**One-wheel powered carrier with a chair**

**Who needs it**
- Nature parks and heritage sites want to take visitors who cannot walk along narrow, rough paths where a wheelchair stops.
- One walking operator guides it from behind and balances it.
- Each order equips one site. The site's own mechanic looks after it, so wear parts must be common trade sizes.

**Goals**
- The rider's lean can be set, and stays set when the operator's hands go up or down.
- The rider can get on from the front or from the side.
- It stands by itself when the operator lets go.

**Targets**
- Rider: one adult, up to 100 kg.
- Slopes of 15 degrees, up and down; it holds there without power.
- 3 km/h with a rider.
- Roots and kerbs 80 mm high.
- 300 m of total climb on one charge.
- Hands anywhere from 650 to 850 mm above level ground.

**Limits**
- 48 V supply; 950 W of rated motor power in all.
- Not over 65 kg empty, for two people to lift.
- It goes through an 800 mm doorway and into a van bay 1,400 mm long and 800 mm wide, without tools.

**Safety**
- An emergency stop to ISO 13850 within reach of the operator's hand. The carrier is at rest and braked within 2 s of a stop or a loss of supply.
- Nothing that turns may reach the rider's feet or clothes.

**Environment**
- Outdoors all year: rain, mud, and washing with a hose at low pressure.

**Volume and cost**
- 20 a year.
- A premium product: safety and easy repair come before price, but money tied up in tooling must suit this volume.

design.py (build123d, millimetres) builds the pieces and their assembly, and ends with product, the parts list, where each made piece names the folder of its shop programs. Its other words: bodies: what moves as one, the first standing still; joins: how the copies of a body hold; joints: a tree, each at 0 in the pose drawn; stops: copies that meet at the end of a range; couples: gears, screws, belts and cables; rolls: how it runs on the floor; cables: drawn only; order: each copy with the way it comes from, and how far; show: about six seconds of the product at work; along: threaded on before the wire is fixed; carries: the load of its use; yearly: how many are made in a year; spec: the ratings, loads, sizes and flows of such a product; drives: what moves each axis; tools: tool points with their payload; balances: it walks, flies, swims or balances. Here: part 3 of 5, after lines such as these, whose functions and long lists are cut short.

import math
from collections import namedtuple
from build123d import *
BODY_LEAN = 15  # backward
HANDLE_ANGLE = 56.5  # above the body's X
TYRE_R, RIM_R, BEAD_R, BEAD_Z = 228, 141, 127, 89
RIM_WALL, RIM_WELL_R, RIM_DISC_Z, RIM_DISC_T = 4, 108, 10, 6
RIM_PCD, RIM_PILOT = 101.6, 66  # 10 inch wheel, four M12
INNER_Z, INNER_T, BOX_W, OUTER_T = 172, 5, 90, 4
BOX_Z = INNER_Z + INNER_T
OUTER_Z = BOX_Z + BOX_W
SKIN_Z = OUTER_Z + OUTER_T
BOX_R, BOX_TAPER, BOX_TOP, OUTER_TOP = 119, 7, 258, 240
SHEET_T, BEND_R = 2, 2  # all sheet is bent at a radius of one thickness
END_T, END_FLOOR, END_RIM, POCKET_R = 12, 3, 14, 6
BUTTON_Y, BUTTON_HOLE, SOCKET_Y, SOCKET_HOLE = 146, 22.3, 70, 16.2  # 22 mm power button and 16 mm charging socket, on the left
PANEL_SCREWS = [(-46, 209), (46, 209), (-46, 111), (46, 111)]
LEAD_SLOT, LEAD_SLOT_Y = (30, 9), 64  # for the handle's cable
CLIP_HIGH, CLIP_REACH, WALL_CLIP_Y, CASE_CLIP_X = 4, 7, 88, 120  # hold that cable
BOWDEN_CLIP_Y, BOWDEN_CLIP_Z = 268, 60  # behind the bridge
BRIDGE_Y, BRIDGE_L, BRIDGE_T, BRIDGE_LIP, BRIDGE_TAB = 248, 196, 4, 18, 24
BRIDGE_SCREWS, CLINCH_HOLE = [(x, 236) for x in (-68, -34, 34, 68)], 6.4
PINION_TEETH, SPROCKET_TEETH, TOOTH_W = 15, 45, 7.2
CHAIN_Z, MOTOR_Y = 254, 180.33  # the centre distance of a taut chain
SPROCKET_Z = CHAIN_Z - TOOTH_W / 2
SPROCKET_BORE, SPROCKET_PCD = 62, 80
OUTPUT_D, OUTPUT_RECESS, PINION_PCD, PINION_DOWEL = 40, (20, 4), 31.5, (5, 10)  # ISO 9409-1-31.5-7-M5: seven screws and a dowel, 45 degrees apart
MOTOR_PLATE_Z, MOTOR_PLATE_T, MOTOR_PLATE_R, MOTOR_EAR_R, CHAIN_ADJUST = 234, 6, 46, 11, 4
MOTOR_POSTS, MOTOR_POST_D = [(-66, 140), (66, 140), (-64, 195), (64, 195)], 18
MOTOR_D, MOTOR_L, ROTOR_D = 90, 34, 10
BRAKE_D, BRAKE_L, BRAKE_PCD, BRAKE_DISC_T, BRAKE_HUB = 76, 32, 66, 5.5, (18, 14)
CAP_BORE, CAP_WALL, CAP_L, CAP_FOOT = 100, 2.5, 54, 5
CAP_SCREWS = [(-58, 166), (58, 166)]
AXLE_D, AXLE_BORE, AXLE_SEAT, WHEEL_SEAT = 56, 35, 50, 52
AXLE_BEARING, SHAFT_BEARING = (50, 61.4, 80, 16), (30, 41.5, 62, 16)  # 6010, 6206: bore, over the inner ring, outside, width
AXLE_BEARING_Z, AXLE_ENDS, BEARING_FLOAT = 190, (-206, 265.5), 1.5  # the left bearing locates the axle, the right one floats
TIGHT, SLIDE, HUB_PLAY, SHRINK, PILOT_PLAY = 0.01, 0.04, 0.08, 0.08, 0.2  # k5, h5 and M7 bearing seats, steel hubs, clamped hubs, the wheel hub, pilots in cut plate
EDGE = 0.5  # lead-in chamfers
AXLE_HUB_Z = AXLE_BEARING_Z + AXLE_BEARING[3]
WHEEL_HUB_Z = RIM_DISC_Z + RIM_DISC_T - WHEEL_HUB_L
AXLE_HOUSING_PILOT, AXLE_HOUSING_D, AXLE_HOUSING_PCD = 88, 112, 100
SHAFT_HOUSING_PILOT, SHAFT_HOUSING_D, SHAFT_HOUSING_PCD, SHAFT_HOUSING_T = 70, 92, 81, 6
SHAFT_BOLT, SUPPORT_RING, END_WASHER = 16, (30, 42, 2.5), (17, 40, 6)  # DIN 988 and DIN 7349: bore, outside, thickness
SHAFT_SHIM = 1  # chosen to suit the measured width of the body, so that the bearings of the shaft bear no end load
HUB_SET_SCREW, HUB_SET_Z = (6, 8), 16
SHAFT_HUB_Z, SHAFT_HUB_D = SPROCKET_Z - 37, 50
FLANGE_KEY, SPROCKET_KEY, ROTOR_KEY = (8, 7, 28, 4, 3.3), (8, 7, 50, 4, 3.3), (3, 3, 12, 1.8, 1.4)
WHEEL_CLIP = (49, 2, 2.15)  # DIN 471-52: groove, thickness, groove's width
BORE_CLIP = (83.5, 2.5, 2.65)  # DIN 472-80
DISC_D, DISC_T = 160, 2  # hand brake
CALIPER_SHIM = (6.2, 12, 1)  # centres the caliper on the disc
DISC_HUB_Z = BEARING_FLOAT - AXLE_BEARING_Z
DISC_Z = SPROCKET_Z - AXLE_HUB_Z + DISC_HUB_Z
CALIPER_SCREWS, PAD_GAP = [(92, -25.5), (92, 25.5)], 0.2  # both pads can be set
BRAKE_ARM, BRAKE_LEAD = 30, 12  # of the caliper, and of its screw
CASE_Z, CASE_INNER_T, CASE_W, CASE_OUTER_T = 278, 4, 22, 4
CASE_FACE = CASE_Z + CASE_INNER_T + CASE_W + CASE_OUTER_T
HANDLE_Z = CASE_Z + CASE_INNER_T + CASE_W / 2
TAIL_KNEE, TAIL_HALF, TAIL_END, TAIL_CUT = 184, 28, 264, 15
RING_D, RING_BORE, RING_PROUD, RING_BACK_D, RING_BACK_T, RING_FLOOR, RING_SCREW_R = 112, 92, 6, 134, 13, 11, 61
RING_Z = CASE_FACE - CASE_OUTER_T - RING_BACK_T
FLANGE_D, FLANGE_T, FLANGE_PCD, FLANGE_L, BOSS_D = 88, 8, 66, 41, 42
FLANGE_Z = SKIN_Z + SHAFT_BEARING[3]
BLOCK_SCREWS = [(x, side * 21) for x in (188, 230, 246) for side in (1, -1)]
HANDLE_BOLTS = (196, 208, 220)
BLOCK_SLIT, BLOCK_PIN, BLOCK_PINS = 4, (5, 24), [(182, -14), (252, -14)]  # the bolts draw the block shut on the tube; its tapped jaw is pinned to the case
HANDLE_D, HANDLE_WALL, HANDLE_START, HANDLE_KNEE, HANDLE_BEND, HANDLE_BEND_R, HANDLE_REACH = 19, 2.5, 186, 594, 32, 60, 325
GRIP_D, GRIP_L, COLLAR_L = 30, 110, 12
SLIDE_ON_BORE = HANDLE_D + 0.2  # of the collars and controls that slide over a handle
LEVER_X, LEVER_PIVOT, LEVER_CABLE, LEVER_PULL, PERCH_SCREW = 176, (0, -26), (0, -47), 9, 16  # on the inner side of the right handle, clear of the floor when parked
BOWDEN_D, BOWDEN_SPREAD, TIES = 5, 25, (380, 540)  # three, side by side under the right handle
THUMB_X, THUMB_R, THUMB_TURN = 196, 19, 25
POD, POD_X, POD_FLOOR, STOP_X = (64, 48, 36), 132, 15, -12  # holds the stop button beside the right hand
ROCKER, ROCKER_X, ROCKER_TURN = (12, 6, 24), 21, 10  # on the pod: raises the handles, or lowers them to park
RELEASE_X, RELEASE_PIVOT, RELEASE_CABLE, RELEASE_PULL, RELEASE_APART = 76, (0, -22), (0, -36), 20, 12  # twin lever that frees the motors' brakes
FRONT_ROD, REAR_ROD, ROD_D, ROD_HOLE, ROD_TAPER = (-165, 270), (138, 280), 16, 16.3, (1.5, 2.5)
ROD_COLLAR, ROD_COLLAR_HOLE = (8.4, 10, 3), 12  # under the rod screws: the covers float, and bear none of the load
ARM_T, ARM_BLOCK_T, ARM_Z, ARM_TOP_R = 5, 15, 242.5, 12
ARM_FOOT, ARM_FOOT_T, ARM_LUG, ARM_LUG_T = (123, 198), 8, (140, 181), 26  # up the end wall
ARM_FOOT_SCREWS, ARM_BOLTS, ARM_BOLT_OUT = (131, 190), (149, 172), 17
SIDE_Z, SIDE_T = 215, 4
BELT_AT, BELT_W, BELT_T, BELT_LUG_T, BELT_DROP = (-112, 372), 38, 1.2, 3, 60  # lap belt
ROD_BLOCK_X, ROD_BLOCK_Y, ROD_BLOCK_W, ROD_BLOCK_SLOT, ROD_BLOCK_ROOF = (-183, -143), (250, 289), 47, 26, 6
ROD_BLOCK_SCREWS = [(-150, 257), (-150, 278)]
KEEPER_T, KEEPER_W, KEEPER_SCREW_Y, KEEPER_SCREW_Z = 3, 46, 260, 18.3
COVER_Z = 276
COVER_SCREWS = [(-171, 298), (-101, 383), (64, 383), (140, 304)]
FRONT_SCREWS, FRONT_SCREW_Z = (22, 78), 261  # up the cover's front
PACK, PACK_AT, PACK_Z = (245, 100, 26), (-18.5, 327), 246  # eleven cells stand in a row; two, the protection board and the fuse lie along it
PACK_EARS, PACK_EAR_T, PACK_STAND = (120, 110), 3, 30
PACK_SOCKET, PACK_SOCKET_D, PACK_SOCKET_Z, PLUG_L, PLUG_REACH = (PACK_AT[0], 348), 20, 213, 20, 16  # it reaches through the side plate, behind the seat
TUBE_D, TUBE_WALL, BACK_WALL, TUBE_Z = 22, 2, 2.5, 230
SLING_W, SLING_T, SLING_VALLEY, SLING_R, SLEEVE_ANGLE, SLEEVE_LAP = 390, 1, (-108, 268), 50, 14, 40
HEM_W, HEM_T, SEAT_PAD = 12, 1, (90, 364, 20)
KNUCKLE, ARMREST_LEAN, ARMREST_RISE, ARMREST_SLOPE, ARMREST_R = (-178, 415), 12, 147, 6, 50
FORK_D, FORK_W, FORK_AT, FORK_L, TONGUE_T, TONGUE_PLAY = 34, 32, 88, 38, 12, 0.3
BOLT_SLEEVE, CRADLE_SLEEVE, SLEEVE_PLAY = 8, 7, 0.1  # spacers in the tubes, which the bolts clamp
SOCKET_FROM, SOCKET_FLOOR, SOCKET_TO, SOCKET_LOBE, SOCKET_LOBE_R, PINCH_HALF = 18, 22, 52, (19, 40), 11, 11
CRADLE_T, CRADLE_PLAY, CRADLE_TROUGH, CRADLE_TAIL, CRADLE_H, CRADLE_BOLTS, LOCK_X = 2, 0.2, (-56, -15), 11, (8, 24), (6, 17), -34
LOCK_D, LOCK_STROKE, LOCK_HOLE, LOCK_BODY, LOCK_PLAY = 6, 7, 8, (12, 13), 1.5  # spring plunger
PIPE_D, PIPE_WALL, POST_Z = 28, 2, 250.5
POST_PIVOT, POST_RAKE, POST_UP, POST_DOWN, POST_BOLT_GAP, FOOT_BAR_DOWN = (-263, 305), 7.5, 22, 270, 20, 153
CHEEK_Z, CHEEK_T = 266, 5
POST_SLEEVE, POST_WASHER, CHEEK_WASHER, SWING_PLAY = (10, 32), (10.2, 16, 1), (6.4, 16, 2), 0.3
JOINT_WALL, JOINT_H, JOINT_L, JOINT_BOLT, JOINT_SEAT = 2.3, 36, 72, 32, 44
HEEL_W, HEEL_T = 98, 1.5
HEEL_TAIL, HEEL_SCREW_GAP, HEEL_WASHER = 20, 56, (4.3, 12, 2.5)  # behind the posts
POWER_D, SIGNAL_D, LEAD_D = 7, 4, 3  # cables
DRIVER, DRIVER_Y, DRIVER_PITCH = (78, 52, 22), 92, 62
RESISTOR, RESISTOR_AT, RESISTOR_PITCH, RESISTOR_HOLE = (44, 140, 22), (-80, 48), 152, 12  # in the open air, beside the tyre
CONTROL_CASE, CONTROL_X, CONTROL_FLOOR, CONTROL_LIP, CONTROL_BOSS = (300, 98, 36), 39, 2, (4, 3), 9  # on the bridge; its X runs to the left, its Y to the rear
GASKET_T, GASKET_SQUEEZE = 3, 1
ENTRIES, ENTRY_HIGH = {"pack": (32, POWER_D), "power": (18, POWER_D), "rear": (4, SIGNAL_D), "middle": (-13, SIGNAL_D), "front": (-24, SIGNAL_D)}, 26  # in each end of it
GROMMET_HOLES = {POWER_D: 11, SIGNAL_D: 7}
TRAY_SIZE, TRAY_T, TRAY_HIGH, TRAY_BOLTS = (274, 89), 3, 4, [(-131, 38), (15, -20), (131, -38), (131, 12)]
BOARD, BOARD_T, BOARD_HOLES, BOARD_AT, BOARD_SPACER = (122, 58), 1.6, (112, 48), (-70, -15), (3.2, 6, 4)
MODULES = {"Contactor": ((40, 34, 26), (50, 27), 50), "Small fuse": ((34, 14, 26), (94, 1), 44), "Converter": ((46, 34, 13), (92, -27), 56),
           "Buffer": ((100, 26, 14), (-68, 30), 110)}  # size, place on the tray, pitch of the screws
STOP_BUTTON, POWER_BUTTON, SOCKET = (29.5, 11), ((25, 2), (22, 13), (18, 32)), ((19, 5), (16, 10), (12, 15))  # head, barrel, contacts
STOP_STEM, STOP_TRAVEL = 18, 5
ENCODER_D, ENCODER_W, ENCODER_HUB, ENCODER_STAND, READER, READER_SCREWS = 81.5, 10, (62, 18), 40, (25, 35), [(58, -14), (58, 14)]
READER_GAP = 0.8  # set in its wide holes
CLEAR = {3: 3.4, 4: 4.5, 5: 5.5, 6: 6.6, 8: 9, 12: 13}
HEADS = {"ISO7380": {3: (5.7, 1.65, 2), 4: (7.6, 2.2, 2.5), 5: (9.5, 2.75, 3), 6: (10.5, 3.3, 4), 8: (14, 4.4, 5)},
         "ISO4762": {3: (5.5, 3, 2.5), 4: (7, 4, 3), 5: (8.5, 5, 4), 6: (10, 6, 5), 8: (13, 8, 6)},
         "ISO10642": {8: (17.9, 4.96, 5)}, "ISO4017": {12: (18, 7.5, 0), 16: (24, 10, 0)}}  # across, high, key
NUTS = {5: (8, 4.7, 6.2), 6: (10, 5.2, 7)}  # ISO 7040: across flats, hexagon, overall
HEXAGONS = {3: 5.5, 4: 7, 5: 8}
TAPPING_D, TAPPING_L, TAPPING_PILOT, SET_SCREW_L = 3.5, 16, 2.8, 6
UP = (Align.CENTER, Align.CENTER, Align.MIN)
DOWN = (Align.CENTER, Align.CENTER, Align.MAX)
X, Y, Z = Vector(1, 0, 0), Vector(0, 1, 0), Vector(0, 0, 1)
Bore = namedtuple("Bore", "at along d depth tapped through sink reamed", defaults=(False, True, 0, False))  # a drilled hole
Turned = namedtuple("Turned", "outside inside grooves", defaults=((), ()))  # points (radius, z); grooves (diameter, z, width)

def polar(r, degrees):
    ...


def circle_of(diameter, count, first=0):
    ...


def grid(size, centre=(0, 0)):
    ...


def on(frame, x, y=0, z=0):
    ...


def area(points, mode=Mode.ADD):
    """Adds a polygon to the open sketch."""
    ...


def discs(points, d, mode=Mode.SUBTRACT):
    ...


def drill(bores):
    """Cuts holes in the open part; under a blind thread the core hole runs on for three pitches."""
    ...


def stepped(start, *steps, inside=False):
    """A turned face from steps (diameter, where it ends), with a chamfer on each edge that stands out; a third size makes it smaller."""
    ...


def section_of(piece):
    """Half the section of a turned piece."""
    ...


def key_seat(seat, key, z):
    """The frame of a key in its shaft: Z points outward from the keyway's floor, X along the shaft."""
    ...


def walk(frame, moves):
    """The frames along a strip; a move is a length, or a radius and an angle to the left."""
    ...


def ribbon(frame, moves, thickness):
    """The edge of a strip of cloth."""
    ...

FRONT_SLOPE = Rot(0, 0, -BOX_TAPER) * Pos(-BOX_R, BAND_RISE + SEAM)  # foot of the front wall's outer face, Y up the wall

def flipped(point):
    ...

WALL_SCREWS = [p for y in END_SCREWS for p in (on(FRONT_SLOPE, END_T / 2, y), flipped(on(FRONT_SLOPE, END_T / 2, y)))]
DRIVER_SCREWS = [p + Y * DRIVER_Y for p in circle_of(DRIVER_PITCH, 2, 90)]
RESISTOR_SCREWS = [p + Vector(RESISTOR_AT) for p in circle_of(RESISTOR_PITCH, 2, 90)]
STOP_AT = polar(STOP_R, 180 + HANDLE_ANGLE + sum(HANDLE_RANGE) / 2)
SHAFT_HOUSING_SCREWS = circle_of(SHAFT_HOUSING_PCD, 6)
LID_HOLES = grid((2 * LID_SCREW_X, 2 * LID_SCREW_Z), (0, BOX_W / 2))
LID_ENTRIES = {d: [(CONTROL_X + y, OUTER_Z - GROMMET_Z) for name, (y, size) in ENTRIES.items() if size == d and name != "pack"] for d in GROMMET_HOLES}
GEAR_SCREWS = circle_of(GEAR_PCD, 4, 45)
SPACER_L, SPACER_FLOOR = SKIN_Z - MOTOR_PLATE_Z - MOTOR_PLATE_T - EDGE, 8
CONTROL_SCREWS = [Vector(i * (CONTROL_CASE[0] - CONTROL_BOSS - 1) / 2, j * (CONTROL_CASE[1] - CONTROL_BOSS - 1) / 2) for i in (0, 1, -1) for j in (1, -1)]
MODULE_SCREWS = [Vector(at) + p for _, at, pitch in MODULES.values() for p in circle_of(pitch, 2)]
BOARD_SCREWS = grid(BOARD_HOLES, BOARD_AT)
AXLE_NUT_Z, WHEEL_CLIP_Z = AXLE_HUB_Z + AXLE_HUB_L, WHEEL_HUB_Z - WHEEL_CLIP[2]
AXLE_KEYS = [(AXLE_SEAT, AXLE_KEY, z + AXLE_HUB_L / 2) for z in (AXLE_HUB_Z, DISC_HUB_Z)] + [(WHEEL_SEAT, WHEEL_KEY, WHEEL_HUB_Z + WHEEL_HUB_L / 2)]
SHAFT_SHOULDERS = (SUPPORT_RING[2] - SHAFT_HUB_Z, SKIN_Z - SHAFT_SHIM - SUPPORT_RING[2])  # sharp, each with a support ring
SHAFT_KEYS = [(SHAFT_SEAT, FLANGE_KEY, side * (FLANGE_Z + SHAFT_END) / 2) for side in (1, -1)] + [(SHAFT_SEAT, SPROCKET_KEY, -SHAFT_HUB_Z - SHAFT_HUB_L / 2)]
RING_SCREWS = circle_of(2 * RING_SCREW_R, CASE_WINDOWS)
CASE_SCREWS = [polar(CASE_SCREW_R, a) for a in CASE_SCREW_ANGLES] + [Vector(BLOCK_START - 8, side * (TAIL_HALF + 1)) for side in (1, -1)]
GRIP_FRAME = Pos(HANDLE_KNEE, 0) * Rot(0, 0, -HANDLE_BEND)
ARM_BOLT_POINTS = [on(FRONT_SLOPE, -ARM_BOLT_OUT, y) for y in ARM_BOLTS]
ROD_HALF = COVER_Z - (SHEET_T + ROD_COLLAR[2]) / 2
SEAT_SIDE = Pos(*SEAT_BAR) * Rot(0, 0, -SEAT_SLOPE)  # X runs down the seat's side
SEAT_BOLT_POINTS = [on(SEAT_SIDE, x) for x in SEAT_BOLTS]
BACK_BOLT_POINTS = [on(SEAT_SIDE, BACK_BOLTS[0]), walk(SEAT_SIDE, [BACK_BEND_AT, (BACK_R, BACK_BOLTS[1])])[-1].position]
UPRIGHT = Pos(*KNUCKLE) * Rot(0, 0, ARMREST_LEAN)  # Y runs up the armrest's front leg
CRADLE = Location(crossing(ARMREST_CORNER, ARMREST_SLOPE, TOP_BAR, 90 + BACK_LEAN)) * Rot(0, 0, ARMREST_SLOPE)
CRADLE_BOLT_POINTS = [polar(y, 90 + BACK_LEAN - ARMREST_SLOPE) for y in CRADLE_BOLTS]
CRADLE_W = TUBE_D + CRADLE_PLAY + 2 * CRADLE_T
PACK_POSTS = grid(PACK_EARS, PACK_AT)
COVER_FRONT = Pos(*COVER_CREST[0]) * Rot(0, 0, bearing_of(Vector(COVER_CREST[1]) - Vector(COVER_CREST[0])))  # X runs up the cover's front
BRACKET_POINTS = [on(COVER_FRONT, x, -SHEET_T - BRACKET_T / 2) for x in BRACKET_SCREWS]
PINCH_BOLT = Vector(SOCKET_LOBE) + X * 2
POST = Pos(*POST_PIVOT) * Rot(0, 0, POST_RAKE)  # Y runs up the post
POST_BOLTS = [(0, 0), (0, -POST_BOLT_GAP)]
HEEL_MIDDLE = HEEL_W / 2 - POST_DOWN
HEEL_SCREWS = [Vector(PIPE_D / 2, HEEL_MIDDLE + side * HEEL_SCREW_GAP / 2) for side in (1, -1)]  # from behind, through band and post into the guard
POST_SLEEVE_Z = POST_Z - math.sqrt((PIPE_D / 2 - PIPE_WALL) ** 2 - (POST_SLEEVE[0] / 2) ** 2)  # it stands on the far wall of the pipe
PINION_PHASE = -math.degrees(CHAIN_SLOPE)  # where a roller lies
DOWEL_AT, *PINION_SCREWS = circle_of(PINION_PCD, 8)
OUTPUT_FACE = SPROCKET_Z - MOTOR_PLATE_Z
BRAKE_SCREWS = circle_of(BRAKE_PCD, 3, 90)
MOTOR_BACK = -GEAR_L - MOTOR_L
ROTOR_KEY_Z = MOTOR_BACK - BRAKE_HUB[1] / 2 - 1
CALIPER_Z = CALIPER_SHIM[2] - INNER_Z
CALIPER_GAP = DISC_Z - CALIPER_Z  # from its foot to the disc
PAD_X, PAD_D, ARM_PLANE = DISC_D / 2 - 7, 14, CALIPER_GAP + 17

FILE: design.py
CALIPER_THREADS = [Bore(Vector(p), Z, 6, 12, True) for p in CALIPER_SCREWS]


def make_caliper():
    with BuildPart() as caliper:
        with BuildSketch():
            SlotCenterPoint((CALIPER_SCREWS[0][0], 0), CALIPER_SCREWS[0], 14)
        extrude(amount=14)
        with BuildSketch(Plane.XY.offset(6)):
            with Locations((DISC_D / 2, 0)):
                RectangleRounded(36, 36, 8)
        extrude(amount=CALIPER_GAP + 8)
        with BuildSketch(Plane.XY.offset(CALIPER_GAP + 4)):  # the stop for the cable's sheath
            SlotCenterPoint((PAD_X + BRAKE_ARM - 6, 22), (PAD_X + BRAKE_ARM, 30), 11)
            SlotCenterPoint((DISC_D / 2 + 14, 17), (DISC_D / 2 + 10, 12), 11)
        extrude(amount=10)
        with Locations((PAD_X + BRAKE_ARM, 30, CALIPER_GAP + 14)):
            Box(10, 8, 7, align=UP)
        drill([Bore(Vector(PAD_X + BRAKE_ARM, 20, ARM_PLANE), Y, BOWDEN_D + 0.2, 20)])
        with Locations((0, 0, CALIPER_GAP - PAD_GAP)):
            Cylinder(DISC_D / 2 + 2, DISC_T + 2 * PAD_GAP, align=UP, mode=Mode.SUBTRACT)
        drill(CALIPER_THREADS + [Bore(Vector(PAD_X, 0, CALIPER_GAP), Z, PAD_D + 0.1, DISC_T + 12), Bore(Vector(PAD_X, 0, ARM_PLANE - 7), Z, PAD_D + 3.1, 2.2)])
    return caliper.part


def make_brake_pad():
    with BuildPart() as pad:
        Cylinder(PAD_D / 2, 8 - PAD_GAP, align=UP)
    return pad.part


def make_brake_arm():
    with BuildPart() as arm:
        with BuildSketch():
            SlotCenterPoint((BRAKE_ARM / 2, 0), (BRAKE_ARM, 0), 10)
            Circle(9)
        extrude(amount=2, both=True)
        Cylinder(PAD_D / 2, 6.9, align=DOWN)
        with Locations(Z * -6.9):
            Cylinder(PAD_D / 2 + 1.5, 2, align=UP)
    return arm.part


def make_encoder_ring():
    with BuildPart() as ring:
        revolve(section_of(Turned(stepped(0, (ENCODER_D, ENCODER_W), ENCODER_HUB), stepped(0, (SHAFT_HUB_D, ENCODER_HUB[1]), inside=True))), Axis.Z)
        drill([ENCODER_THREAD])
    return ring.part


ENCODER_THREAD = Bore(Vector(0, -ENCODER_HUB[0] / 2, ENCODER_W + 4), Y, 4, 7, True)


def make_encoder_reader():
    with BuildPart() as reader:
        with BuildSketch():
            with Locations((-(ENCODER_D + READER[0]) / 2 - READER_GAP, 0)):
                RectangleRounded(*READER, 1.5)
            discs([flipped(p) for p in READER_SCREWS], 4.2)
        extrude(amount=ENCODER_W)
    return reader.part


# ---- Bought: electrics
def make_module(size, pitch, screw, turn=0, sockets=()):
    """A cased unit on a foot with two screw holes."""
    with BuildPart() as module:
        Box(*size, align=UP)
        chamfer(module.edges().group_by(Axis.Z)[-1], 1.5)
        with BuildSketch():
            SlotCenterToCenter(pitch, 2 * screw + 1, rotation=turn)
            discs(circle_of(pitch, 2, turn), CLEAR[screw])
        extrude(amount=3)
        for end, y, z, d in sockets:
            with BuildSketch(Plane((end * size[0] / 2, y, z), x_dir=Z, z_dir=X * end)) as shroud:
                RectangleRounded(d + 3.5, d + 2, 1)
                Circle(d / 2 + 0.2, mode=Mode.SUBTRACT)
            extrude(shroud.sketch, amount=4)
    return module.part


PACK_THREAD = Bore(Vector(PACK_SOCKET) - Vector(PACK_AT) + Z * (PACK_SOCKET_Z - PACK_Z), Z, 16, 9)


def make_pack():
    with BuildPart() as pack:
        with BuildSketch():
            RectangleRounded(*PACK[:2], 4)
        extrude(amount=PACK[2])
        with BuildSketch(Plane.XY.offset(SIDE_Z + SIDE_T + PACK_STAND - PACK_Z)):
            with GridLocations(PACK_EARS[0], 0, 2, 1):
                SlotCenterToCenter(PACK_EARS[1], 10, rotation=90)
            discs(grid(PACK_EARS), CLEAR[4])
        extrude(amount=PACK_EAR_T)
        with Locations(PACK_THREAD.at):
            Cylinder(PACK_SOCKET_D / 2, PACK_Z - PACK_SOCKET_Z, align=UP)
        drill([PACK_THREAD])
    return pack.part


def make_pack_plug():
    with BuildPart() as plug:
        revolve(section_of(Turned(stepped(1 - PACK_THREAD.depth, (PACK_THREAD.d, 0), (PACK_SOCKET_D + 2, PLUG_L / 2), (PACK_SOCKET_D - 2, PLUG_L + 8)))), Axis.Z)
        with Locations(Plane(Z * PLUG_L, z_dir=X)):
            Cylinder(6, PLUG_REACH, align=UP)
    return plug.part


def make_panel_unit(head, barrel, block):
    """A button or socket in a panel at z = 0; head, barrel and block are each (diameter, length)."""
    with BuildPart() as unit:
        Cylinder(head[0] / 2, head[1], align=UP)
        fillet(unit.edges().group_by(Axis.Z)[-1], 1)
        Cylinder(barrel[0] / 2, barrel[1], align=DOWN)
        Cylinder(block[0] / 2, block[1], align=DOWN)
    return unit.part


POD_TOP = POD[1] - POD_FLOOR
STOP_SEAT, ROCKER_AT = Plane((STOP_X, POD_TOP), z_dir=Y), Vector(ROCKER_X, POD_TOP - 2)
POD_THREADS = [Bore(Vector(x, -POD_FLOOR), Y, 4, SET_SCREW_L + 1, True) for x in (STOP_X, -STOP_X)]


def make_stop_pod():
    """X runs along the handle."""
    with BuildPart() as pod:
        with Locations((0, POD[1] / 2 - POD_FLOOR)):
            Box(*POD)
        fillet(pod.edges(), 3)
        with Locations(STOP_SEAT):
            Cylinder(STOP_BUTTON[0] / 2, STOP_BUTTON[1], align=UP)
            Cylinder(STOP_STEM / 2 + 0.05, STOP_BUTTON[1], align=UP, mode=Mode.SUBTRACT)
        with Locations(ROCKER_AT):
            Box(ROCKER[0] + 0.2, 2 * ROCKER[1], ROCKER[2] + 3, mode=Mode.SUBTRACT)
        with Locations(Plane(ROCKER_AT, z_dir=X)):
            Cylinder(1.05, ROCKER[0] + 4.2, mode=Mode.SUBTRACT)
        drill(POD_THREADS + [Bore(X * -POD[0] / 2, X, SLIDE_ON_BORE, POD[0]), Bore(Z * 0, Y, 6, POD_FLOOR)])
    return pod.part


def make_mushroom():
    with BuildPart() as head:
        with Locations((0, 0, STOP_BUTTON[1] + 9)):
            Cylinder(20, 19, align=UP)
            fillet(head.edges().group_by(Axis.Z)[-1], 9)
            Cylinder(STOP_STEM / 2, STOP_BUTTON[1] + 9 - STOP_TRAVEL, align=DOWN)
    return head.part


def make_rocker():
    with BuildPart() as rocker:
        with Locations((0, 1.5)):
            Box(*ROCKER)
        with Locations(Plane.YZ):
            Cylinder(1, ROCKER[0] + 4)
    return rocker.part


def make_panel_nut(d, across_flats):
    with BuildPart() as nut:
        with BuildSketch():
            RegularPolygon(across_flats / 2, 6, major_radius=False)
            Circle(d / 2, mode=Mode.SUBTRACT)
        extrude(amount=4)
    return nut.part


def make_grommet(d):
    """Closes round a cable of this diameter."""
    hole = GROMMET_HOLES[d]
    with BuildPart() as grommet:
        revolve(section_of(Turned(stepped(-2, (hole + 2.4, 0), (hole, SHEET_T), (hole + 2.4, SHEET_T + 2)), stepped(-2, (d, SHEET_T + 2), inside=True))), Axis.Z)
    return grommet.part


# ---- Bought: grips, levers and pipe fittings
def make_grip():
    with BuildPart() as grip:
        Cylinder(GRIP_D / 2, GRIP_L + 4, align=UP)
        fillet(grip.edges().group_by(Axis.Z)[-1], 5)
        Cylinder(HANDLE_D / 2 - 0.2, GRIP_L, align=UP, mode=Mode.SUBTRACT)
    return grip.part


COLLAR_THREAD = Bore(Vector(0, -HANDLE_D / 2 - SET_SCREW_L, COLLAR_L / 2), Y, 4, SET_SCREW_L + 1, True)
THUMB_THREAD = Bore(Y * THUMB_R, -Y, 4, THUMB_R - HANDLE_D / 2 + 1, True)
PERCH_THREAD = Bore(Vector(0, PERCH_SCREW, 1), Z, 4, 6, True)


def make_grip_collar():
    with BuildPart() as collar:
        revolve(section_of(Turned(stepped(0, (GRIP_D + 1, COLLAR_L)), stepped(0, (SLIDE_ON_BORE, COLLAR_L), inside=True))), Axis.Z)
        drill([COLLAR_THREAD])
    return collar.part


def make_perch(pivot, cable_at, blades=(0,)):
    """X runs along the handle; blades: where each lies across it."""
    half, foot = max(blades) + 8, cable_at[1] - 6
    with BuildPart() as perch:
        with Locations(Plane.YZ):
            Cylinder(14, 14)
        with BuildSketch():
            area([(7, -10), (7, pivot[1] - 6), (-9, pivot[1] - 6), (-14, foot), (-28, foot), (-7, -10)])
        extrude(amount=half, both=True)
        with Locations((0, PERCH_SCREW)):
            Box(14, 12, 14)
            Box(14, PERCH_SCREW, 2, mode=Mode.SUBTRACT)
        drill([PERCH_THREAD, Bore(Y * PERCH_SCREW, -Z, CLEAR[4], 7), *[Bore(Vector(*cable_at, z), -X, 5.5, 30) for z in blades]])
        with Locations(Plane.YZ):
            Cylinder(HANDLE_D / 2, 60, mode=Mode.SUBTRACT)
        with Locations(*[(0, pivot[1] + 9, z) for z in blades]):
            Box(18, 40, 8.2, align=(Align.CENTER, Align.MAX, Align.CENTER), mode=Mode.SUBTRACT)
        with Locations(pivot):
            Cylinder(2.5, 2 * half)
    return perch.part


LEVER_BLADE = [(0, -20), (34, -50), (125, -80), (123, -87), (30, -58), (-3, -51), (-4, -31)]
RELEASE_BLADE = [(2, -17), (20, -32), (60, -46), (58, -52), (16, -41), (-3, -40), (-4, -26)]
RELEASE_TRIGGER = RELEASE_BLADE[:2] + RELEASE_BLADE[4:]  # for the chair's brake: it springs back, and ends short of the fingers on the wheel's blade


def make_blade(pivot, outline):
    with BuildPart() as blade:
        with BuildSketch():
            discs([pivot], 13, Mode.ADD)
            area(outline)
            discs([pivot], 5.1)
        extrude(amount=4, both=True)
    return blade.part


def make_thumb_control():
    """Sprung to the middle: forward, reverse, and stop when let go."""
    with BuildPart() as control:
        with Locations(Plane.YZ):
            Cylinder(THUMB_R, 14)
            Cylinder(SLIDE_ON_BORE / 2, 14, mode=Mode.SUBTRACT)
        drill([THUMB_THREAD])
    return control.part


def make_thumb_paddle():
    with BuildPart() as paddle:
        with BuildSketch(Plane.YZ.offset(-7.1)):
            Circle(THUMB_R)
            Rectangle(10, THUMB_R + 2, align=(Align.CENTER, Align.MIN))
            Circle(HANDLE_D / 2 + 0.2, mode=Mode.SUBTRACT)
        extrude(amount=-5)
        with BuildSketch(Plane.XY.offset(THUMB_R + 0.5)):
            with Locations((5, 0)):
                RectangleRounded(34, 22, 6)
        extrude(amount=5)
    return paddle.part


def make_pipe_joint_half():
    """Y runs along the post, X along the foot bar."""
    r = PIPE_D / 2 + JOINT_WALL
    with BuildPart() as half:
        with Locations(Plane.XZ):
            Cylinder(r, JOINT_H)
        with Locations(Plane.YZ):
            Cylinder(r, JOINT_L, align=UP)
        with Locations((JOINT_BOLT, 0)):
            Cone(11, 7, r + 0.7, align=UP)
        for z in (-JOINT_H / 4, JOINT_H / 4):  # pressed beads
            with Locations(Plane.XZ.offset(z)):
                Cylinder(r + 0.8, 3)
        with Locations(Plane.XZ):
            Cylinder(PIPE_D / 2, JOINT_H, mode=Mode.SUBTRACT)
        with Locations(Plane.YZ):
            Cylinder(PIPE_D / 2, JOINT_L, align=UP, mode=Mode.SUBTRACT)
        split(bisect_by=Plane.XY.offset(0.6))
        drill([Bore(X * JOINT_BOLT, Z, CLEAR[6], 2 * r)])
    return half.part


def make_tube_plug():
    with BuildPart() as plug:
        Cylinder(PIPE_D / 2, 1.5, align=UP)
        fillet(plug.edges().group_by(Axis.Z)[-1], 1.2)
        Cylinder(PIPE_D / 2 - PIPE_WALL - 0.2, 12, align=DOWN)
        with Locations(*[Z * z for z in (-3, -6, -9)]):  # barbs
            Cone(PIPE_D / 2 - PIPE_WALL - 0.2, PIPE_D / 2 - PIPE_WALL + 0.4, 2, align=DOWN)
        Cylinder(PIPE_D / 2 - PIPE_WALL - 1.2, 12, align=DOWN, mode=Mode.SUBTRACT)
        with PolarLocations(0, 2, angular_range=180):
            Box(PIPE_D, 2, 12, align=DOWN, mode=Mode.SUBTRACT)
    return plug.part


def make_lock_body():
    with BuildPart() as body:
        Cylinder(LOCK_BODY[0] / 2, LOCK_BODY[1], align=UP)
        Cylinder(LOCK_HOLE / 2 - SLIDE, CRADLE_T, align=DOWN)
        Cylinder(LOCK_D / 2 + 0.05, 2 * LOCK_BODY[1], mode=Mode.SUBTRACT)
    return body.part


def make_lock_pin():
    with BuildPart() as pin:
        with Locations(Z * LOCK_BODY[1]):
            Cylinder(6, 7, align=UP)
            Cylinder(LOCK_D / 2, LOCK_BODY[1] + LOCK_STROKE, align=DOWN)
        fillet(pin.edges().group_by(Axis.Z)[-1], 2)
        chamfer(pin.edges().group_by(Axis.Z)[0], 1)
    return pin.part


def make_lap_belt():
    lug, r, slope = 12, 12, 50
    fall = (BELT_DROP - lug - r) / math.cos(math.radians(slope))
    start, down = Pos(BELT_LUG_T / 2 - SIDE_Z, 0) * Rot(0, 0, -90), [lug, (r, slope), fall, (r, 90 - slope)]
    with BuildPart() as belt:
        extrude(ribbon(start, [*down, -2 * walk(start, down)[-1].position.X, *down[::-1]], BELT_T), amount=BELT_W / 2, both=True)
        with Locations((0, -BELT_DROP - BELT_T / 2)):
            Box(300, 3 * BELT_T, BELT_W, align=(Align.CENTER, Align.MIN, Align.CENTER))
            Box(70, 14, BELT_W + 6, align=(Align.CENTER, Align.MIN, Align.CENTER))
        with BuildSketch(Plane.YZ.offset(-SIDE_Z), Plane.YZ.offset(SIDE_Z - BELT_LUG_T)):
            RectangleRounded(2 * lug, BELT_W + 6, 3)
        extrude(amount=BELT_LUG_T)
        drill([Bore(X * -SIDE_Z, X, CLEAR[6], 2 * SIDE_Z)])
    return belt.part


# ---- Bought: fasteners
def make_screw(name):
    """By its name, such as ISO7380 M5x12."""
    kind, size = name.split(" M")
    d, length = map(int, size.split("x"))
    wide, high, key = HEADS[kind][d]
    with BuildPart() as screw:
        Cylinder(d / 2, length, align=DOWN)
        chamfer(screw.edges().group_by(Axis.Z)[0], d / 10)
        if kind == "ISO7380":
            with BuildSketch(Plane.XZ):
                with BuildLine():
                    Polyline((0.4 * d, high), (0, high), (0, 0), (wide / 2, 0), (wide / 2, 0.15 * high))
                    RadiusArc((0.4 * d, high), (wide / 2, 0.15 * high), 0.55 * wide)
                make_face()
            revolve(axis=Axis.Z)
        elif kind == "ISO4762":
            Cylinder(wide / 2, high, align=UP)
            chamfer(screw.edges().group_by(Axis.Z)[-1], d / 12)
        elif kind == "ISO10642":
            Cone(d / 2, wide / 2, high, align=DOWN)
        else:
            with BuildSketch():
                RegularPolygon(wide / 2, 6, major_radius=False)
            extrude(amount=high)
        if key:
            with BuildSketch(Plane.XY.offset(0 if kind == "ISO10642" else high)):
                RegularPolygon(key / 2, 6, major_radius=False)
            extrude(amount=-0.55 * high, mode=Mode.SUBTRACT)
    return screw.part


def make_tapping_screw():
    with BuildPart() as screw:
        revolve(section_of(Turned([(0.35, -TAPPING_L), (TAPPING_D / 2, 2.8 - TAPPING_L), (TAPPING_D / 2, 0), (3.3, 0), (3.3, 1.7), (2.25, 2.9)])), Axis.Z)
    return screw.part


def make_set_screw(d=4, length=SET_SCREW_L):
    with BuildPart() as screw:
        Cylinder(d / 2, length, align=DOWN)
        chamfer(screw.edges().group_by(Axis.Z)[0], d / 10)
    return screw.part


def make_pin(d, length, wall=0):
    """A dowel or, with a wall, a slotted spring pin."""
    with BuildPart() as pin:
        revolve(section_of(Turned(stepped(0, (d, length)))), Axis.Z)
        if wall:
            Cylinder(d / 2 - wall, length, align=UP, mode=Mode.SUBTRACT)
            Box(0.6, d, length, align=(Align.CENTER, Align.MAX, Align.MIN), mode=Mode.SUBTRACT)
    return pin.part


def make_lock_nut(d):
    across_flats, hexagon, overall = NUTS[d]
    with BuildPart() as nut:
        with BuildSketch():
            RegularPolygon(across_flats / 2, 6, major_radius=False)
        extrude(amount=hexagon)
        Cylinder(0.46 * across_flats, overall, align=UP)
        Cylinder(d / 2, overall, align=UP, mode=Mode.SUBTRACT)
    return nut.part


def make_clinch_nut():
    with BuildPart() as nut:
        Cylinder(4.35, 2, align=UP)
        Cylinder(CLINCH_HOLE / 2, 0.9, align=DOWN)
        Cylinder(2.5, 4, mode=Mode.SUBTRACT)
    return nut.part


def make_ring(bore, outside, length):
    """A washer or spacer."""
    with BuildPart() as ring:
        Cylinder(outside / 2, length, align=UP)
        Cylinder(bore / 2, length, align=UP, mode=Mode.SUBTRACT)
    return ring.part


STUD_L, STANDOFF_DEEP = 4, 12


def make_standoff(d, length):
    with BuildPart() as standoff:
        with BuildSketch():
            RegularPolygon(HEXAGONS[d] / 2, 6, major_radius=False)
        extrude(amount=length)
        Cylinder(d / 2, STUD_L, align=DOWN)
        drill([Bore(Z * length, -Z, d, STANDOFF_DEEP)])
    return standoff.part


# ---- Bought: what holds the cables
def make_clip(d):
    """The cable runs along X."""
    r = d / 2 + 1.1
    with BuildPart() as clip:
        with BuildSketch(Plane.YZ):
            area([(-CLIP_REACH - 3.5, 0), (r, 0), (r, CLIP_HIGH), (-r, CLIP_HIGH), (-r, 1), (-CLIP_REACH - 3.5, 1)])
            discs([(0, CLIP_HIGH)], 2 * r, Mode.ADD)
            discs([(0, CLIP_HIGH)], d + 0.2)
        extrude(amount=3.5, both=True)
        drill([Bore(-Y * CLIP_REACH, Z, CLEAR[3], 1)])
    return clip.part


LINER_WAY = [Vector(2, 0, -OUTER_T - CLIP_HIGH), Vector(-12, 0, 4.5)]  # of the cable, aslant through the liner


def make_slot_liner():
    with BuildPart() as liner:
        with BuildSketch() as flange:
            SlotOverall(LEAD_SLOT[0] + 3, LEAD_SLOT[1] + 3)
        extrude(flange.sketch, amount=1.5)
        with BuildSketch() as neck:
            SlotOverall(LEAD_SLOT[0] + 0.8, LEAD_SLOT[1] + 0.8)
        extrude(neck.sketch, amount=-OUTER_T)
        drill([Bore(LINER_WAY[0], LINER_WAY[1] - LINER_WAY[0], SIGNAL_D, LEAD_SLOT[0])])
    return liner.part


BOWDEN_R = (HANDLE_D + BOWDEN_D) / 2 + 0.1


def make_cable_tie():
    """Round the handle and the three Bowden cables under it."""
    radii = (HANDLE_D / 2, BOWDEN_D / 2 + 0.1)
    slope = BOWDEN_SPREAD - math.degrees(math.asin((radii[0] - radii[1]) / BOWDEN_R))
    with BuildLine() as row:
        CenterArc((0, 0), BOWDEN_R, -90 - BOWDEN_SPREAD, 2 * BOWDEN_SPREAD)
    with BuildPart() as tie:
        with BuildSketch():
            for more, mode in ((1, Mode.ADD), (0, Mode.SUBTRACT)):
                discs([(0, 0)], 2 * (radii[0] + more), mode)
                SlotArc(row.edge(), 2 * (radii[1] + more), mode=mode)
                side = [polar(radii[0] + more, slope), polar(BOWDEN_R, BOWDEN_SPREAD - 90) + polar(radii[1] + more, slope)]
                area(side + [flipped(p) for p in side[::-1]], mode)
        extrude(amount=1.8, both=True)
    return tie.part


# ---- Where each copy lies in the body; of a pair, the left one comes first
BODY = Pos(0, 0, TYRE_R) * Rot(-BODY_LEAN, 0, 0) * Plane.YZ.location
HOME, FLIP, ROLL, TURNED = Location(), Rot(0, 180, 0), Rot(180, 0, 0), Rot(0, 0, HANDLE_ANGLE)


def opposite(place):
    plane = Plane(place)
    origin, x_dir, z_dir = [Vector(v.X, v.Y, -v.Z) for v in (plane.origin, plane.x_dir, plane.z_dir)]
    return Plane(origin, x_dir=-x_dir, z_dir=z_dir).location


def pair(*places):
    return [*places, *map(opposite, places)]


def flats(z, thickness=0, frame=HOME):
    """A piece that is the same seen from both faces, on both sides."""
    return [frame * Pos(0, 0, z), frame * Pos(0, 0, -z - thickness)]


def facing(points, z, way=Z, frame=HOME):
    return [frame * Plane(Vector(p) + Z * z, z_dir=way).location for p in points]


DRIVE = Pos(0, MOTOR_Y, MOTOR_PLATE_Z)
BRAKE = DRIVE * Pos(0, 0, MOTOR_BACK) * FLIP

FRONT_WALLS = [FRONT_SLOPE * Plane(Z * side * (BOX_Z + BOX_W / 2), x_dir=-Z, z_dir=X).location for side in (1, -1)]
REAR_WALLS = [FLIP * wall for wall in FRONT_WALLS[::-1]]
LID = Plane((0, BOX_TOP, OUTER_Z), x_dir=X, z_dir=Y).location
OUTPUTS = [Pos(0, MOTOR_Y) * Rot(0, 0, PINION_PHASE) * side * Pos(0, 0, MOTOR_PLATE_Z) for side in (HOME, ROLL)]
CONTROL = Plane((CONTROL_X, BRIDGE_Y + BRIDGE_T), x_dir=Z, z_dir=Y).location
CONTROL_LID = CONTROL * Pos(0, 0, CONTROL_CASE[2] + GASKET_T - GASKET_SQUEEZE)
TRAY = CONTROL * Pos(0, 0, TRAY_HIGH + TRAY_T)  # its top
READER_Z = BOX_Z + ENCODER_STAND
ENCODER = TURNED * Pos(0, 0, -READER_Z) * FLIP
GRIPS = flats(HANDLE_Z, frame=TURNED * GRIP_FRAME)
COLLARS = [grip * Pos(HANDLE_REACH - GRIP_L - COLLAR_L, 0) * Rot(0, 90, 0) for grip in GRIPS]
LEVER, THUMB = (GRIPS[1] * Pos(x, 0) * Rot(-90, 0, 0) for x in (LEVER_X, THUMB_X))
STOP_POD, RELEASE = (GRIPS[1] * Pos(x, 0) for x in (POD_X, RELEASE_X))
HUBS = [TURNED * Pos(0, 0, z) for z in (AXLE_HUB_Z, DISC_HUB_Z)]
HUB_SEATS = (AXLE_SEAT - TIGHT, AXLE_SEAT + TIGHT)
LEAD_CLIPS = [TURNED * Pos(CASE_CLIP_X, 0, -CASE_Z - CASE_INNER_T) * FLIP, Plane((0, WALL_CLIP_Y, -OUTER_Z), x_dir=-Y, z_dir=Z).location]
BOWDEN_CLIPS = [Plane((BRIDGE_L / 2, BOWDEN_CLIP_Y, side * BOWDEN_CLIP_Z), x_dir=-Z, z_dir=X).location for side in (1, -1)]
POST_FACE = POST_SLEEVE_Z + POST_SLEEVE[1] + CHEEK_WASHER[2]
HEEL = POST * Plane(Y * HEEL_MIDDLE, x_dir=Z, z_dir=Y).location
FOOT_BAR = POST * Pos(0, -FOOT_BAR_DOWN)
JOINT_BOLT_Z, JOINT_FACE = POST_Z - JOINT_BOLT, PIPE_D / 2 + JOINT_WALL + 0.7
BOW_BOLTS, FORK_BOLT = SEAT_BOLT_POINTS + BACK_BOLT_POINTS, on(SEAT_SIDE, FORK_AT)
ARM_FACE = ARM_BLOCK_T / 2 + ARM_T

# Screws in tapped metal go in with medium threadlocker; the nuts of the through bolts have nylon rings.
SCREWS = {
    "Wheel bolt": ("ISO4017 M12x20", facing(circle_of(RIM_PCD, 4, 45), RIM_DISC_Z + RIM_DISC_T, frame=TURNED)),
    "Disc screw": ("ISO7380 M8x12", facing(circle_of(SPROCKET_PCD, 6), DISC_Z + DISC_T, frame=TURNED)),
    "Sprocket screw": ("ISO7380 M8x20", pair(*facing(circle_of(SPROCKET_PCD, 6), SPROCKET_Z + TOOTH_W, frame=TURNED))),
    "Pinion screw": ("ISO4762 M5x16", [place for output in OUTPUTS for place in facing(PINION_SCREWS, OUTPUT_FACE + TOOTH_W, frame=output)]),
    "Gearbox screw": ("ISO7380 M6x16", pair(*facing(GEAR_SCREWS, MOTOR_PLATE_T, frame=DRIVE))),
    "Brake screw": ("ISO7380 M4x40", pair(*facing(BRAKE_SCREWS, BRAKE_L, frame=BRAKE))),
    "Motor post screw": ("ISO7380 M6x16", pair(*facing(MOTOR_POSTS, INNER_Z, -Z))),
    "Motor spacer screw": ("ISO4762 M8x25", pair(*facing(MOTOR_POSTS, MOTOR_PLATE_Z + MOTOR_PLATE_T + SPACER_FLOOR))),
    "Motor cap screw": ("ISO7380 M4x10", pair(*facing(CAP_SCREWS, INNER_Z - CAP_FOOT, -Z))),
    "Axle housing screw": ("ISO7380 M5x12", pair(*facing(circle_of(AXLE_HOUSING_PCD, 6, 30), INNER_Z, -Z))),
    "Shaft housing screw": ("ISO7380 M4x10", pair(*facing(SHAFT_HOUSING_SCREWS, SKIN_Z + SHAFT_HOUSING_T))),
    "Inner wall screw": ("ISO7380 M4x12", pair(*facing(WALL_SCREWS, INNER_Z, -Z))),
    "Outer wall screw": ("ISO7380 M4x12", pair(*facing(WALL_SCREWS, SKIN_Z))),
    "Lid screw": ("ISO7380 M4x10", pair(*facing(LID_HOLES, SHEET_T, frame=LID))),
    "Panel screw": ("ISO7380 M4x6", pair(*facing(PANEL_SCREWS, SKIN_Z + SHEET_T))),
    "Bridge screw": ("ISO7380 M5x12", pair(*facing(BRIDGE_SCREWS, BOX_Z))),
    "Caliper screw": ("ISO7380 M6x16", facing(CALIPER_SCREWS, -BOX_Z, -Z)),
    "Stop screw": ("ISO7380 M8x16", pair(*facing([STOP_AT], OUTER_Z, -Z))),
    "Driver screw": ("ISO7380 M4x8", pair(*facing(DRIVER_SCREWS, BOX_Z + 3))),
    "Clip screw": ("ISO7380 M3x5", [clip * Pos(0, -CLIP_REACH, 1) for clip in LEAD_CLIPS + BOWDEN_CLIPS]),
    "Resistor screw": ("ISO7380 M4x8", pair(*facing(RESISTOR_SCREWS, INNER_Z - 3, -Z))),
    "Tray screw": ("ISO7380 M4x12", facing(TRAY_BOLTS, 0, frame=TRAY)),
    "Module screw": ("ISO7380 M3x6", facing(MODULE_SCREWS, 3, frame=TRAY)),
    "Board screw": ("ISO7380 M3x10", facing(BOARD_SCREWS, BOARD_SPACER[2] + BOARD_T, frame=TRAY)),
    "Reader screw": ("ISO4762 M3x16", facing(READER_SCREWS, -READER_Z - ENCODER_W, -Z)),
    "Shaft bolt": (f"ISO4017 M{SHAFT_BOLT}x40", pair(TURNED * Pos(0, 0, FLANGE_Z + FLANGE_L + END_WASHER[2]))),
    "Flange screw": ("ISO10642 M8x20", pair(*facing(circle_of(FLANGE_PCD, 4, 45), RING_Z + RING_FLOOR + FLANGE_T, frame=TURNED))),
    "Ring screw": ("ISO7380 M4x30", pair(*facing(RING_SCREWS, CASE_FACE, frame=TURNED))),
    "Case screw": ("ISO7380 M4x30", pair(*facing(CASE_SCREWS + BLOCK_SCREWS, CASE_FACE, frame=TURNED))),
    "Handle screw": ("ISO7380 M5x50", pair(*facing([(x, TAIL_HALF) for x in HANDLE_BOLTS], HANDLE_Z, Y, TURNED))),
    "Lever screw": ("ISO4762 M4x12", [facing([(0, PERCH_SCREW)], -7, -Z, perch)[0] for perch in (LEVER, RELEASE)]),
    "Arm block screw": ("ISO4762 M6x20", pair(*facing([(-ARM_FOOT_T, y) for y in ARM_FOOT_SCREWS], ARM_Z, -X, FRONT_SLOPE))),
    "Arm bolt": ("ISO4762 M6x35", pair(*facing(ARM_BOLT_POINTS, ARM_Z + ARM_FACE))),
    "Rod screw": ("ISO7380 M8x16", pair(*facing([FRONT_ROD, REAR_ROD], ROD_HALF + ROD_COLLAR[2]))),
    "Rod block screw": ("ISO7380 M5x12", pair(*facing(ROD_BLOCK_SCREWS, SIDE_Z, -Z))),
    "Cheek screw": ("ISO7380 M5x12", pair(*facing(ROD_BLOCK_SCREWS, CHEEK_Z + CHEEK_T))),
    "Keeper screw": ("ISO7380 M5x10", pair(*facing([(ROD_BLOCK_X[0] - KEEPER_T, KEEPER_SCREW_Y, side * KEEPER_SCREW_Z) for side in (1, -1)], ARM_Z, -X))),
    "Bow bolt": ("ISO7380 M6x35", pair(*facing(BOW_BOLTS, TUBE_Z + TUBE_D / 2))),
    "Fork bolt": ("ISO7380 M6x45", pair(*facing([FORK_BOLT], TUBE_Z + FORK_D / 2 + EDGE))),
    "Knuckle bolt": ("ISO7380 M6x40", pair(*facing([KNUCKLE], TUBE_Z + FORK_W / 2))),
    "Pinch bolt": ("ISO7380 M5x30", pair(*facing([PINCH_BOLT], TUBE_Z + PINCH_HALF, frame=UPRIGHT))),
    "Cradle bolt": ("ISO7380 M5x35", pair(*facing(CRADLE_BOLT_POINTS, TUBE_Z + CRADLE_W / 2, frame=CRADLE))),
    "Pack screw": ("ISO7380 M4x10", pair(*facing(PACK_POSTS, SIDE_Z + SIDE_T + PACK_STAND + PACK_EAR_T))),
    "Cover screw": ("ISO7380 M4x8", pair(*facing(COVER_SCREWS, COVER_Z), *facing([(x, 0) for x in FRONT_SCREWS], FRONT_SCREW_Z, Y, COVER_FRONT))),
    "Bracket screw": ("ISO7380 M4x12", pair(*facing(BRACKET_POINTS, SIDE_Z, -Z))),
    "Belt bolt": ("ISO7380 M6x16", pair(*facing([BELT_AT], SIDE_Z - BELT_LUG_T, -Z))),
    "Heel screw": ("ISO7380 M4x35", pair(*facing([p + X * (HEEL_T + HEEL_WASHER[2]) for p in HEEL_SCREWS], POST_Z, X, POST))),
    "Post bolt": ("ISO7380 M6x45", pair(*facing(POST_BOLTS, POST_FACE, frame=POST))),
    "Joint bolt": ("ISO7380 M6x45", pair(*facing([(-JOINT_FACE, 0)], JOINT_BOLT_Z, -X, FOOT_BAR))),
}
BLACK_SCREWS = ("Outer wall screw", "Ring screw", "Case screw", "Flange screw", "Arm bolt", "Arm block screw", "Wheel bolt", "Disc screw", "Sprocket screw",
                "Pinion screw", "Gearbox screw", "Motor spacer screw", "Stop screw")  # class 10.9 or 12.9; the others are stainless
LOCK_NUTS = {
    "Arm nut": (6, pair(*facing(ARM_BOLT_POINTS, ARM_Z - ARM_FACE, -Z))),
    "Bow nut": (6, pair(*facing(BOW_BOLTS, SIDE_Z, -Z))),
    "Belt nut": (6, pair(*facing([BELT_AT], SIDE_Z + SIDE_T))),
    "Fork nut": (6, pair(*facing([FORK_BOLT], TUBE_Z - FORK_D / 2 - EDGE, -Z))),
    "Knuckle nut": (6, pair(*facing([KNUCKLE], TUBE_Z - FORK_W / 2, -Z))),
    "Pinch nut": (5, pair(*facing([PINCH_BOLT], TUBE_Z - PINCH_HALF, -Z, UPRIGHT))),
    "Cradle nut": (5, pair(*facing(CRADLE_BOLT_POINTS, TUBE_Z - CRADLE_W / 2, -Z, CRADLE))),
    "Post nut": (6, pair(*facing(POST_BOLTS, POST_Z - PIPE_D / 2, -Z, POST))),
    "Joint nut": (6, pair(*facing([(JOINT_FACE, 0)], JOINT_BOLT_Z, X, FOOT_BAR))),
}
STANDOFFS = {
    "Reader standoff": (3, ENCODER_STAND, facing(READER_SCREWS, -BOX_Z, -Z)),
    "Pack standoff": (4, PACK_STAND, pair(*facing(PACK_POSTS, SIDE_Z + SIDE_T))),
    "Cover standoff": (4, COVER_Z - SHEET_T - SIDE_Z - SIDE_T, pair(*facing(COVER_SCREWS, SIDE_Z + SIDE_T))),
}
GROMMETS = {"Lid grommet": POWER_D, "Small grommet": SIGNAL_D}  # on each side first those of the lid, then those of the control case
SPACER = "round spacer"
RINGS = {
    "Bow sleeve": (SPACER, (6.2, BOLT_SLEEVE, TUBE_D), pair(*facing(BOW_BOLTS, TUBE_Z - TUBE_D / 2))),
    "Fork sleeve": (SPACER, (6.2, BOLT_SLEEVE, round(FORK_D + 2 * EDGE)), pair(*facing([FORK_BOLT], TUBE_Z - FORK_D / 2 - EDGE))),
    "Knuckle sleeve": ("ground spacer", (6.2, BOLT_SLEEVE - SLIDE, FORK_W), pair(*facing([KNUCKLE], TUBE_Z - FORK_W / 2))),
    "Cradle sleeve": (SPACER, (5.2, CRADLE_SLEEVE, TUBE_D), pair(*facing(CRADLE_BOLT_POINTS, TUBE_Z - TUBE_D / 2, frame=CRADLE))),
    "Post sleeve": (SPACER, (6.2, *POST_SLEEVE), pair(*facing(POST_BOLTS, POST_SLEEVE_Z, frame=POST))),
    "Rod collar": (SPACER, ROD_COLLAR, pair(*facing([FRONT_ROD, REAR_ROD], ROD_HALF))),
    "Board spacer": (SPACER, BOARD_SPACER, facing(BOARD_SCREWS, 0, frame=TRAY)),
    "Caliper shim": ("set of shim rings", CALIPER_SHIM, facing(CALIPER_SCREWS, -INNER_Z)),
    "Shaft shim": ("set of shim rings DIN 988", (*SUPPORT_RING[:2], SHAFT_SHIM), [TURNED * Pos(0, 0, SKIN_Z - SHAFT_SHIM)]),
    "Cheek washer": ("washer", CHEEK_WASHER, facing(POST_BOLTS, POST_FACE - CHEEK_WASHER[2], frame=POST)),
    "Heel washer": ("washer", HEEL_WASHER, pair(*facing([p + X * HEEL_T for p in HEEL_SCREWS], POST_Z, X, POST))),
    "Post washer": ("nylon washer", POST_WASHER, pair(*facing(POST_BOLTS, POST_Z + PIPE_D / 2, frame=POST))),
    "Support ring": ("support ring DIN 988", SUPPORT_RING, [TURNED * Pos(0, 0, SHAFT_SHOULDERS[1]), TURNED * Pos(0, 0, SHAFT_SHOULDERS[0]) * FLIP]),
    "Shaft washer": ("heavy washer DIN 7349", END_WASHER, pair(TURNED * Pos(0, 0, FLANGE_Z + FLANGE_L))),
}
PLACES = {
    **{name: entry[-1] for table in (SCREWS, LOCK_NUTS, STANDOFFS, RINGS) for name, entry in table.items()},
    **dict.fromkeys(("Tyre", "Rim", "Axle", "Handle shaft"), [TURNED]),
    **dict.fromkeys(("Seat bow", "Back bow", "Sling"), [HOME]),
    **dict.fromkeys(("Wheel gearbox", "Wheel motor", "Wheel rotor"), [DRIVE]),
    **dict.fromkeys(("Handle gearbox", "Handle motor", "Handle rotor"), [opposite(DRIVE)]),
    **dict.fromkeys(("Axle bearing inner", "Axle bearing outer"), [Pos(0, 0, AXLE_BEARING_Z), Pos(0, 0, DISC_HUB_Z - AXLE_BEARING[3])]),
    **dict.fromkeys(("Shaft bearing inner", "Shaft bearing outer"), flats(SKIN_Z, SHAFT_BEARING[3])),
    **dict.fromkeys(("Case rim", "Handle block"), flats(CASE_Z + CASE_INNER_T, CASE_W, TURNED)),
    **dict.fromkeys(("Armrest fork", "Armrest socket"), flats(TUBE_Z, frame=UPRIGHT)),
    **dict.fromkeys(("Lever perch", "Lever blade"), [LEVER]),
    **dict.fromkeys(("Thumb control", "Thumb paddle"), [THUMB]),
    "Release perch": [RELEASE],
    "Release blade": [RELEASE * Pos(0, 0, RELEASE_APART / 2)],
    "Release trigger": [RELEASE * Pos(0, 0, -RELEASE_APART / 2)],
    "Wheel gear output": OUTPUTS[:1],
    "Handle gear output": OUTPUTS[1:],
    "Wheel hub": [TURNED * Pos(0, 0, WHEEL_HUB_Z)],
    "Axle hub": HUBS,
    "Hub set screw": [facing([(-seat / 2 - HUB_SET_SCREW[1], 0)], HUB_SET_Z, -X, hub)[0] for hub, seat in zip(HUBS, HUB_SEATS)],
    "Axle key": [TURNED * key_seat(*key).location for key in AXLE_KEYS[:2]],
    "Wheel key": [TURNED * key_seat(*AXLE_KEYS[2]).location],
    "Axle nut": [TURNED * Pos(0, 0, AXLE_NUT_Z)],
    "Wheel clip": [TURNED * Pos(0, 0, WHEEL_HUB_Z - WHEEL_CLIP[1])],
    "Bore clip": [Pos(0, 0, AXLE_BEARING_Z - BORE_CLIP[1])],
    "Wave spring": [Pos(0, 0, -AXLE_HUB_Z)],
    "Brake disc": [TURNED * Pos(0, 0, DISC_Z)],
    "Caliper": [Pos(0, 0, CALIPER_Z)],
    "Brake pad": [Pos(PAD_X, 0, DISC_Z + DISC_T + PAD_GAP)],
    "Brake arm": [Pos(PAD_X, 0, CALIPER_Z + ARM_PLANE)],
    "Axle housing": pair(Pos(0, 0, INNER_Z)),
    "Sprocket": flats(CHAIN_Z, frame=TURNED),
    "Pinion": [output * Pos(0, 0, OUTPUT_FACE) for output in OUTPUTS],
    "Pinion dowel": [output * Pos(DOWEL_AT + Z * (OUTPUT_FACE - PINION_DOWEL[1] / 2)) for output in OUTPUTS],
    "Chain": flats(CHAIN_Z),
    "Rotor key": [drive * key_seat(ROTOR_D, ROTOR_KEY, ROTOR_KEY_Z).location for drive in pair(DRIVE)],
    **dict.fromkeys(("Brake body", "Release arm"), pair(BRAKE)),
    "Brake rotor": [drive * Pos(0, 0, MOTOR_BACK) * ROLL for drive in pair(DRIVE)],
    "Motor plate": pair(DRIVE),
    "Motor post": pair(*facing(MOTOR_POSTS, BOX_Z)),
    "Motor spacer": pair(*facing(MOTOR_POSTS, MOTOR_PLATE_Z + MOTOR_PLATE_T)),
    "Motor cap": [Pos(0, MOTOR_Y, INNER_Z) * FLIP],
    "Right motor cap": [Pos(0, MOTOR_Y, -INNER_Z)],
    "Left inner wall": [Pos(0, 0, INNER_Z)],
    "Right inner wall": [Pos(0, 0, -BOX_Z)],
    "Left outer wall": [Pos(0, 0, OUTER_Z)],
    "Right outer wall": [Pos(0, 0, -SKIN_Z)],
    "Slot liner": [Plane((0, LEAD_SLOT_Y, -SKIN_Z), x_dir=Y, z_dir=-Z).location],
    "Lead clip": LEAD_CLIPS,
    "Bowden clip": BOWDEN_CLIPS,
    "Cable tie": [TURNED * Pos(x, 0, -HANDLE_Z) * Rot(0, 90, 0) for x in TIES],
    "Left front wall": FRONT_WALLS[:1],
    "Right front wall": FRONT_WALLS[1:],
    "Rear wall": REAR_WALLS[:1],
    "Right rear wall": REAR_WALLS[1:],
    "Stop pin": pair(*facing([STOP_AT], SKIN_Z)),
    "Band": pair(Pos(0, 0, INNER_Z)),
    "Lid": [LID],
    "Right lid": [opposite(LID)],
    **{name: pair(*facing(LID_ENTRIES[d], 0, frame=LID), *facing([(CONTROL_CASE[0] / 2 - SHEET_T, y) for y, size in ENTRIES.values() if size == d], ENTRY_HIGH, X, CONTROL))
       for name, d in GROMMETS.items()},
    "Panel": flats(SKIN_Z, SHEET_T),
    "Bridge": [Plane(Y * BRIDGE_Y, x_dir=X, z_dir=Y).location],
    "Clinch nut": pair(*facing(BRIDGE_SCREWS, INNER_Z - BRIDGE_T, -Z)),
    "Driver": [Pos(0, DRIVER_Y, BOX_Z), Pos(0, DRIVER_Y, -BOX_Z) * ROLL],
    "Dump resistor": pair(Pos(*RESISTOR_AT, INNER_Z) * FLIP),
    "Control case": [CONTROL],
    "Floor seal": [CONTROL * Pos(*p) for p in TRAY_BOLTS],
    "Control gasket": [CONTROL * Pos(0, 0, CONTROL_CASE[2])],
    "Control lid": [CONTROL_LID],
    "Control lid screw": facing(CONTROL_SCREWS, SHEET_T, frame=CONTROL_LID),
    "Tray": [TRAY * Pos(0, 0, -TRAY_T)],
    **{name: [TRAY * Pos(*at)] for name, (_, at, _) in MODULES.items()},
    "Controller board": [TRAY * Pos(*BOARD_AT, BOARD_SPACER[2]) * Rot(0, 0, 180)],
    "Stop button": [STOP_POD],
    "Stop button head": [STOP_POD * STOP_SEAT.location],
    "Lean rocker": [STOP_POD * Pos(ROCKER_AT)],
    "Pod set screw": facing([(hole.at.X, -HANDLE_D / 2 - SET_SCREW_L) for hole in POD_THREADS], 0, -Y, STOP_POD),
    "Power button": [REAR_WALLS[0] * Pos(0, BUTTON_Y) * FLIP],
    "Power button nut": [REAR_WALLS[0] * Pos(0, BUTTON_Y, END_FLOOR)],
    "Socket": [REAR_WALLS[0] * Pos(0, SOCKET_Y) * FLIP],
    "Socket nut": [REAR_WALLS[0] * Pos(0, SOCKET_Y, END_FLOOR)],
    "Shaft hub": [TURNED * Pos(0, 0, -SHAFT_HUB_Z) * ROLL],
    "Flange key": [TURNED * key_seat(*key).location for key in SHAFT_KEYS[:2]],
    "Sprocket key": [TURNED * key_seat(*SHAFT_KEYS[2]).location],
    "Encoder ring": [ENCODER],
    "Encoder set screw": facing([ENCODER_THREAD.at + Y * SLIDE / 2], 0, -Y, ENCODER),
    "Encoder reader": [Pos(0, 0, -READER_Z) * FLIP],
    "Shaft housing": pair(Pos(0, 0, OUTER_Z)),
    "Handle flange": [TURNED * side * Pos(0, 0, FLANGE_Z) for side in (HOME, ROLL)],
    "Hub ring": [TURNED * side * Pos(0, 0, RING_Z) for side in (HOME, ROLL)],
    "Block pin": pair(*[TURNED * Pos(*p, CASE_Z + BLOCK_PIN[1]) * FLIP for p in BLOCK_PINS]),
    "Outer case plate": flats(CASE_FACE - CASE_OUTER_T, CASE_OUTER_T, TURNED),
    "Inner case plate": flats(CASE_Z, CASE_INNER_T, TURNED),
    "Left handle": [TURNED * Pos(0, 0, HANDLE_Z)],
    "Right handle": [TURNED * Pos(0, 0, -HANDLE_Z)],
    "Grip": [grip * Pos(HANDLE_REACH - GRIP_L, 0) * Rot(0, 90, 0) for grip in GRIPS],
    "Grip collar": COLLARS,
    "Collar set screw": [facing([COLLAR_THREAD.at], 0, -Y, collar)[0] for collar in COLLARS],
    "Thumb set screw": facing([Y * (HANDLE_D / 2 + SET_SCREW_L)], 0, Y, THUMB),
    "Arm block": flats(ARM_Z - ARM_BLOCK_T / 2, ARM_BLOCK_T, FRONT_SLOPE),
    "Front arm": [Pos(0, 0, side * (ARM_Z + out * (ARM_BLOCK_T + ARM_T) / 2) - ARM_T / 2) for side in (1, -1) for out in (1, -1)],
    "Cross rod": [Pos(*FRONT_ROD), Pos(*REAR_ROD)],
    "Side plate": flats(SIDE_Z, SIDE_T),
    "Rod block": flats(ARM_Z),
    "Keeper": pair(Plane((ROD_BLOCK_X[0], KEEPER_SCREW_Y, ARM_Z), x_dir=Z, z_dir=-X).location),
    "Armrest": flats(TUBE_Z),
    "Cradle": flats(TUBE_Z, frame=CRADLE),
    **dict.fromkeys(("Lock body", "Lock pin"), pair(*facing([(LOCK_X, 0)], TUBE_Z - CRADLE_W / 2, -Z, CRADLE))),
    "Left cover": [Pos(0, 0, COVER_Z - SHEET_T)],
    "Right cover": [Pos(0, 0, -COVER_Z)],
    "Battery pack": pair(Pos(*PACK_AT, PACK_Z)),
    "Pack plug": [Plane((*PACK_SOCKET, side * PACK_SOCKET_Z), x_dir=X, z_dir=-Z * side).location for side in (1, -1)],
    "Lap belt": [Plane(BELT_AT, x_dir=Z, z_dir=-X).location],
    **dict.fromkeys(("Seat hem", "Back hem"), flats((SLING_W - HEM_W) / 2)),
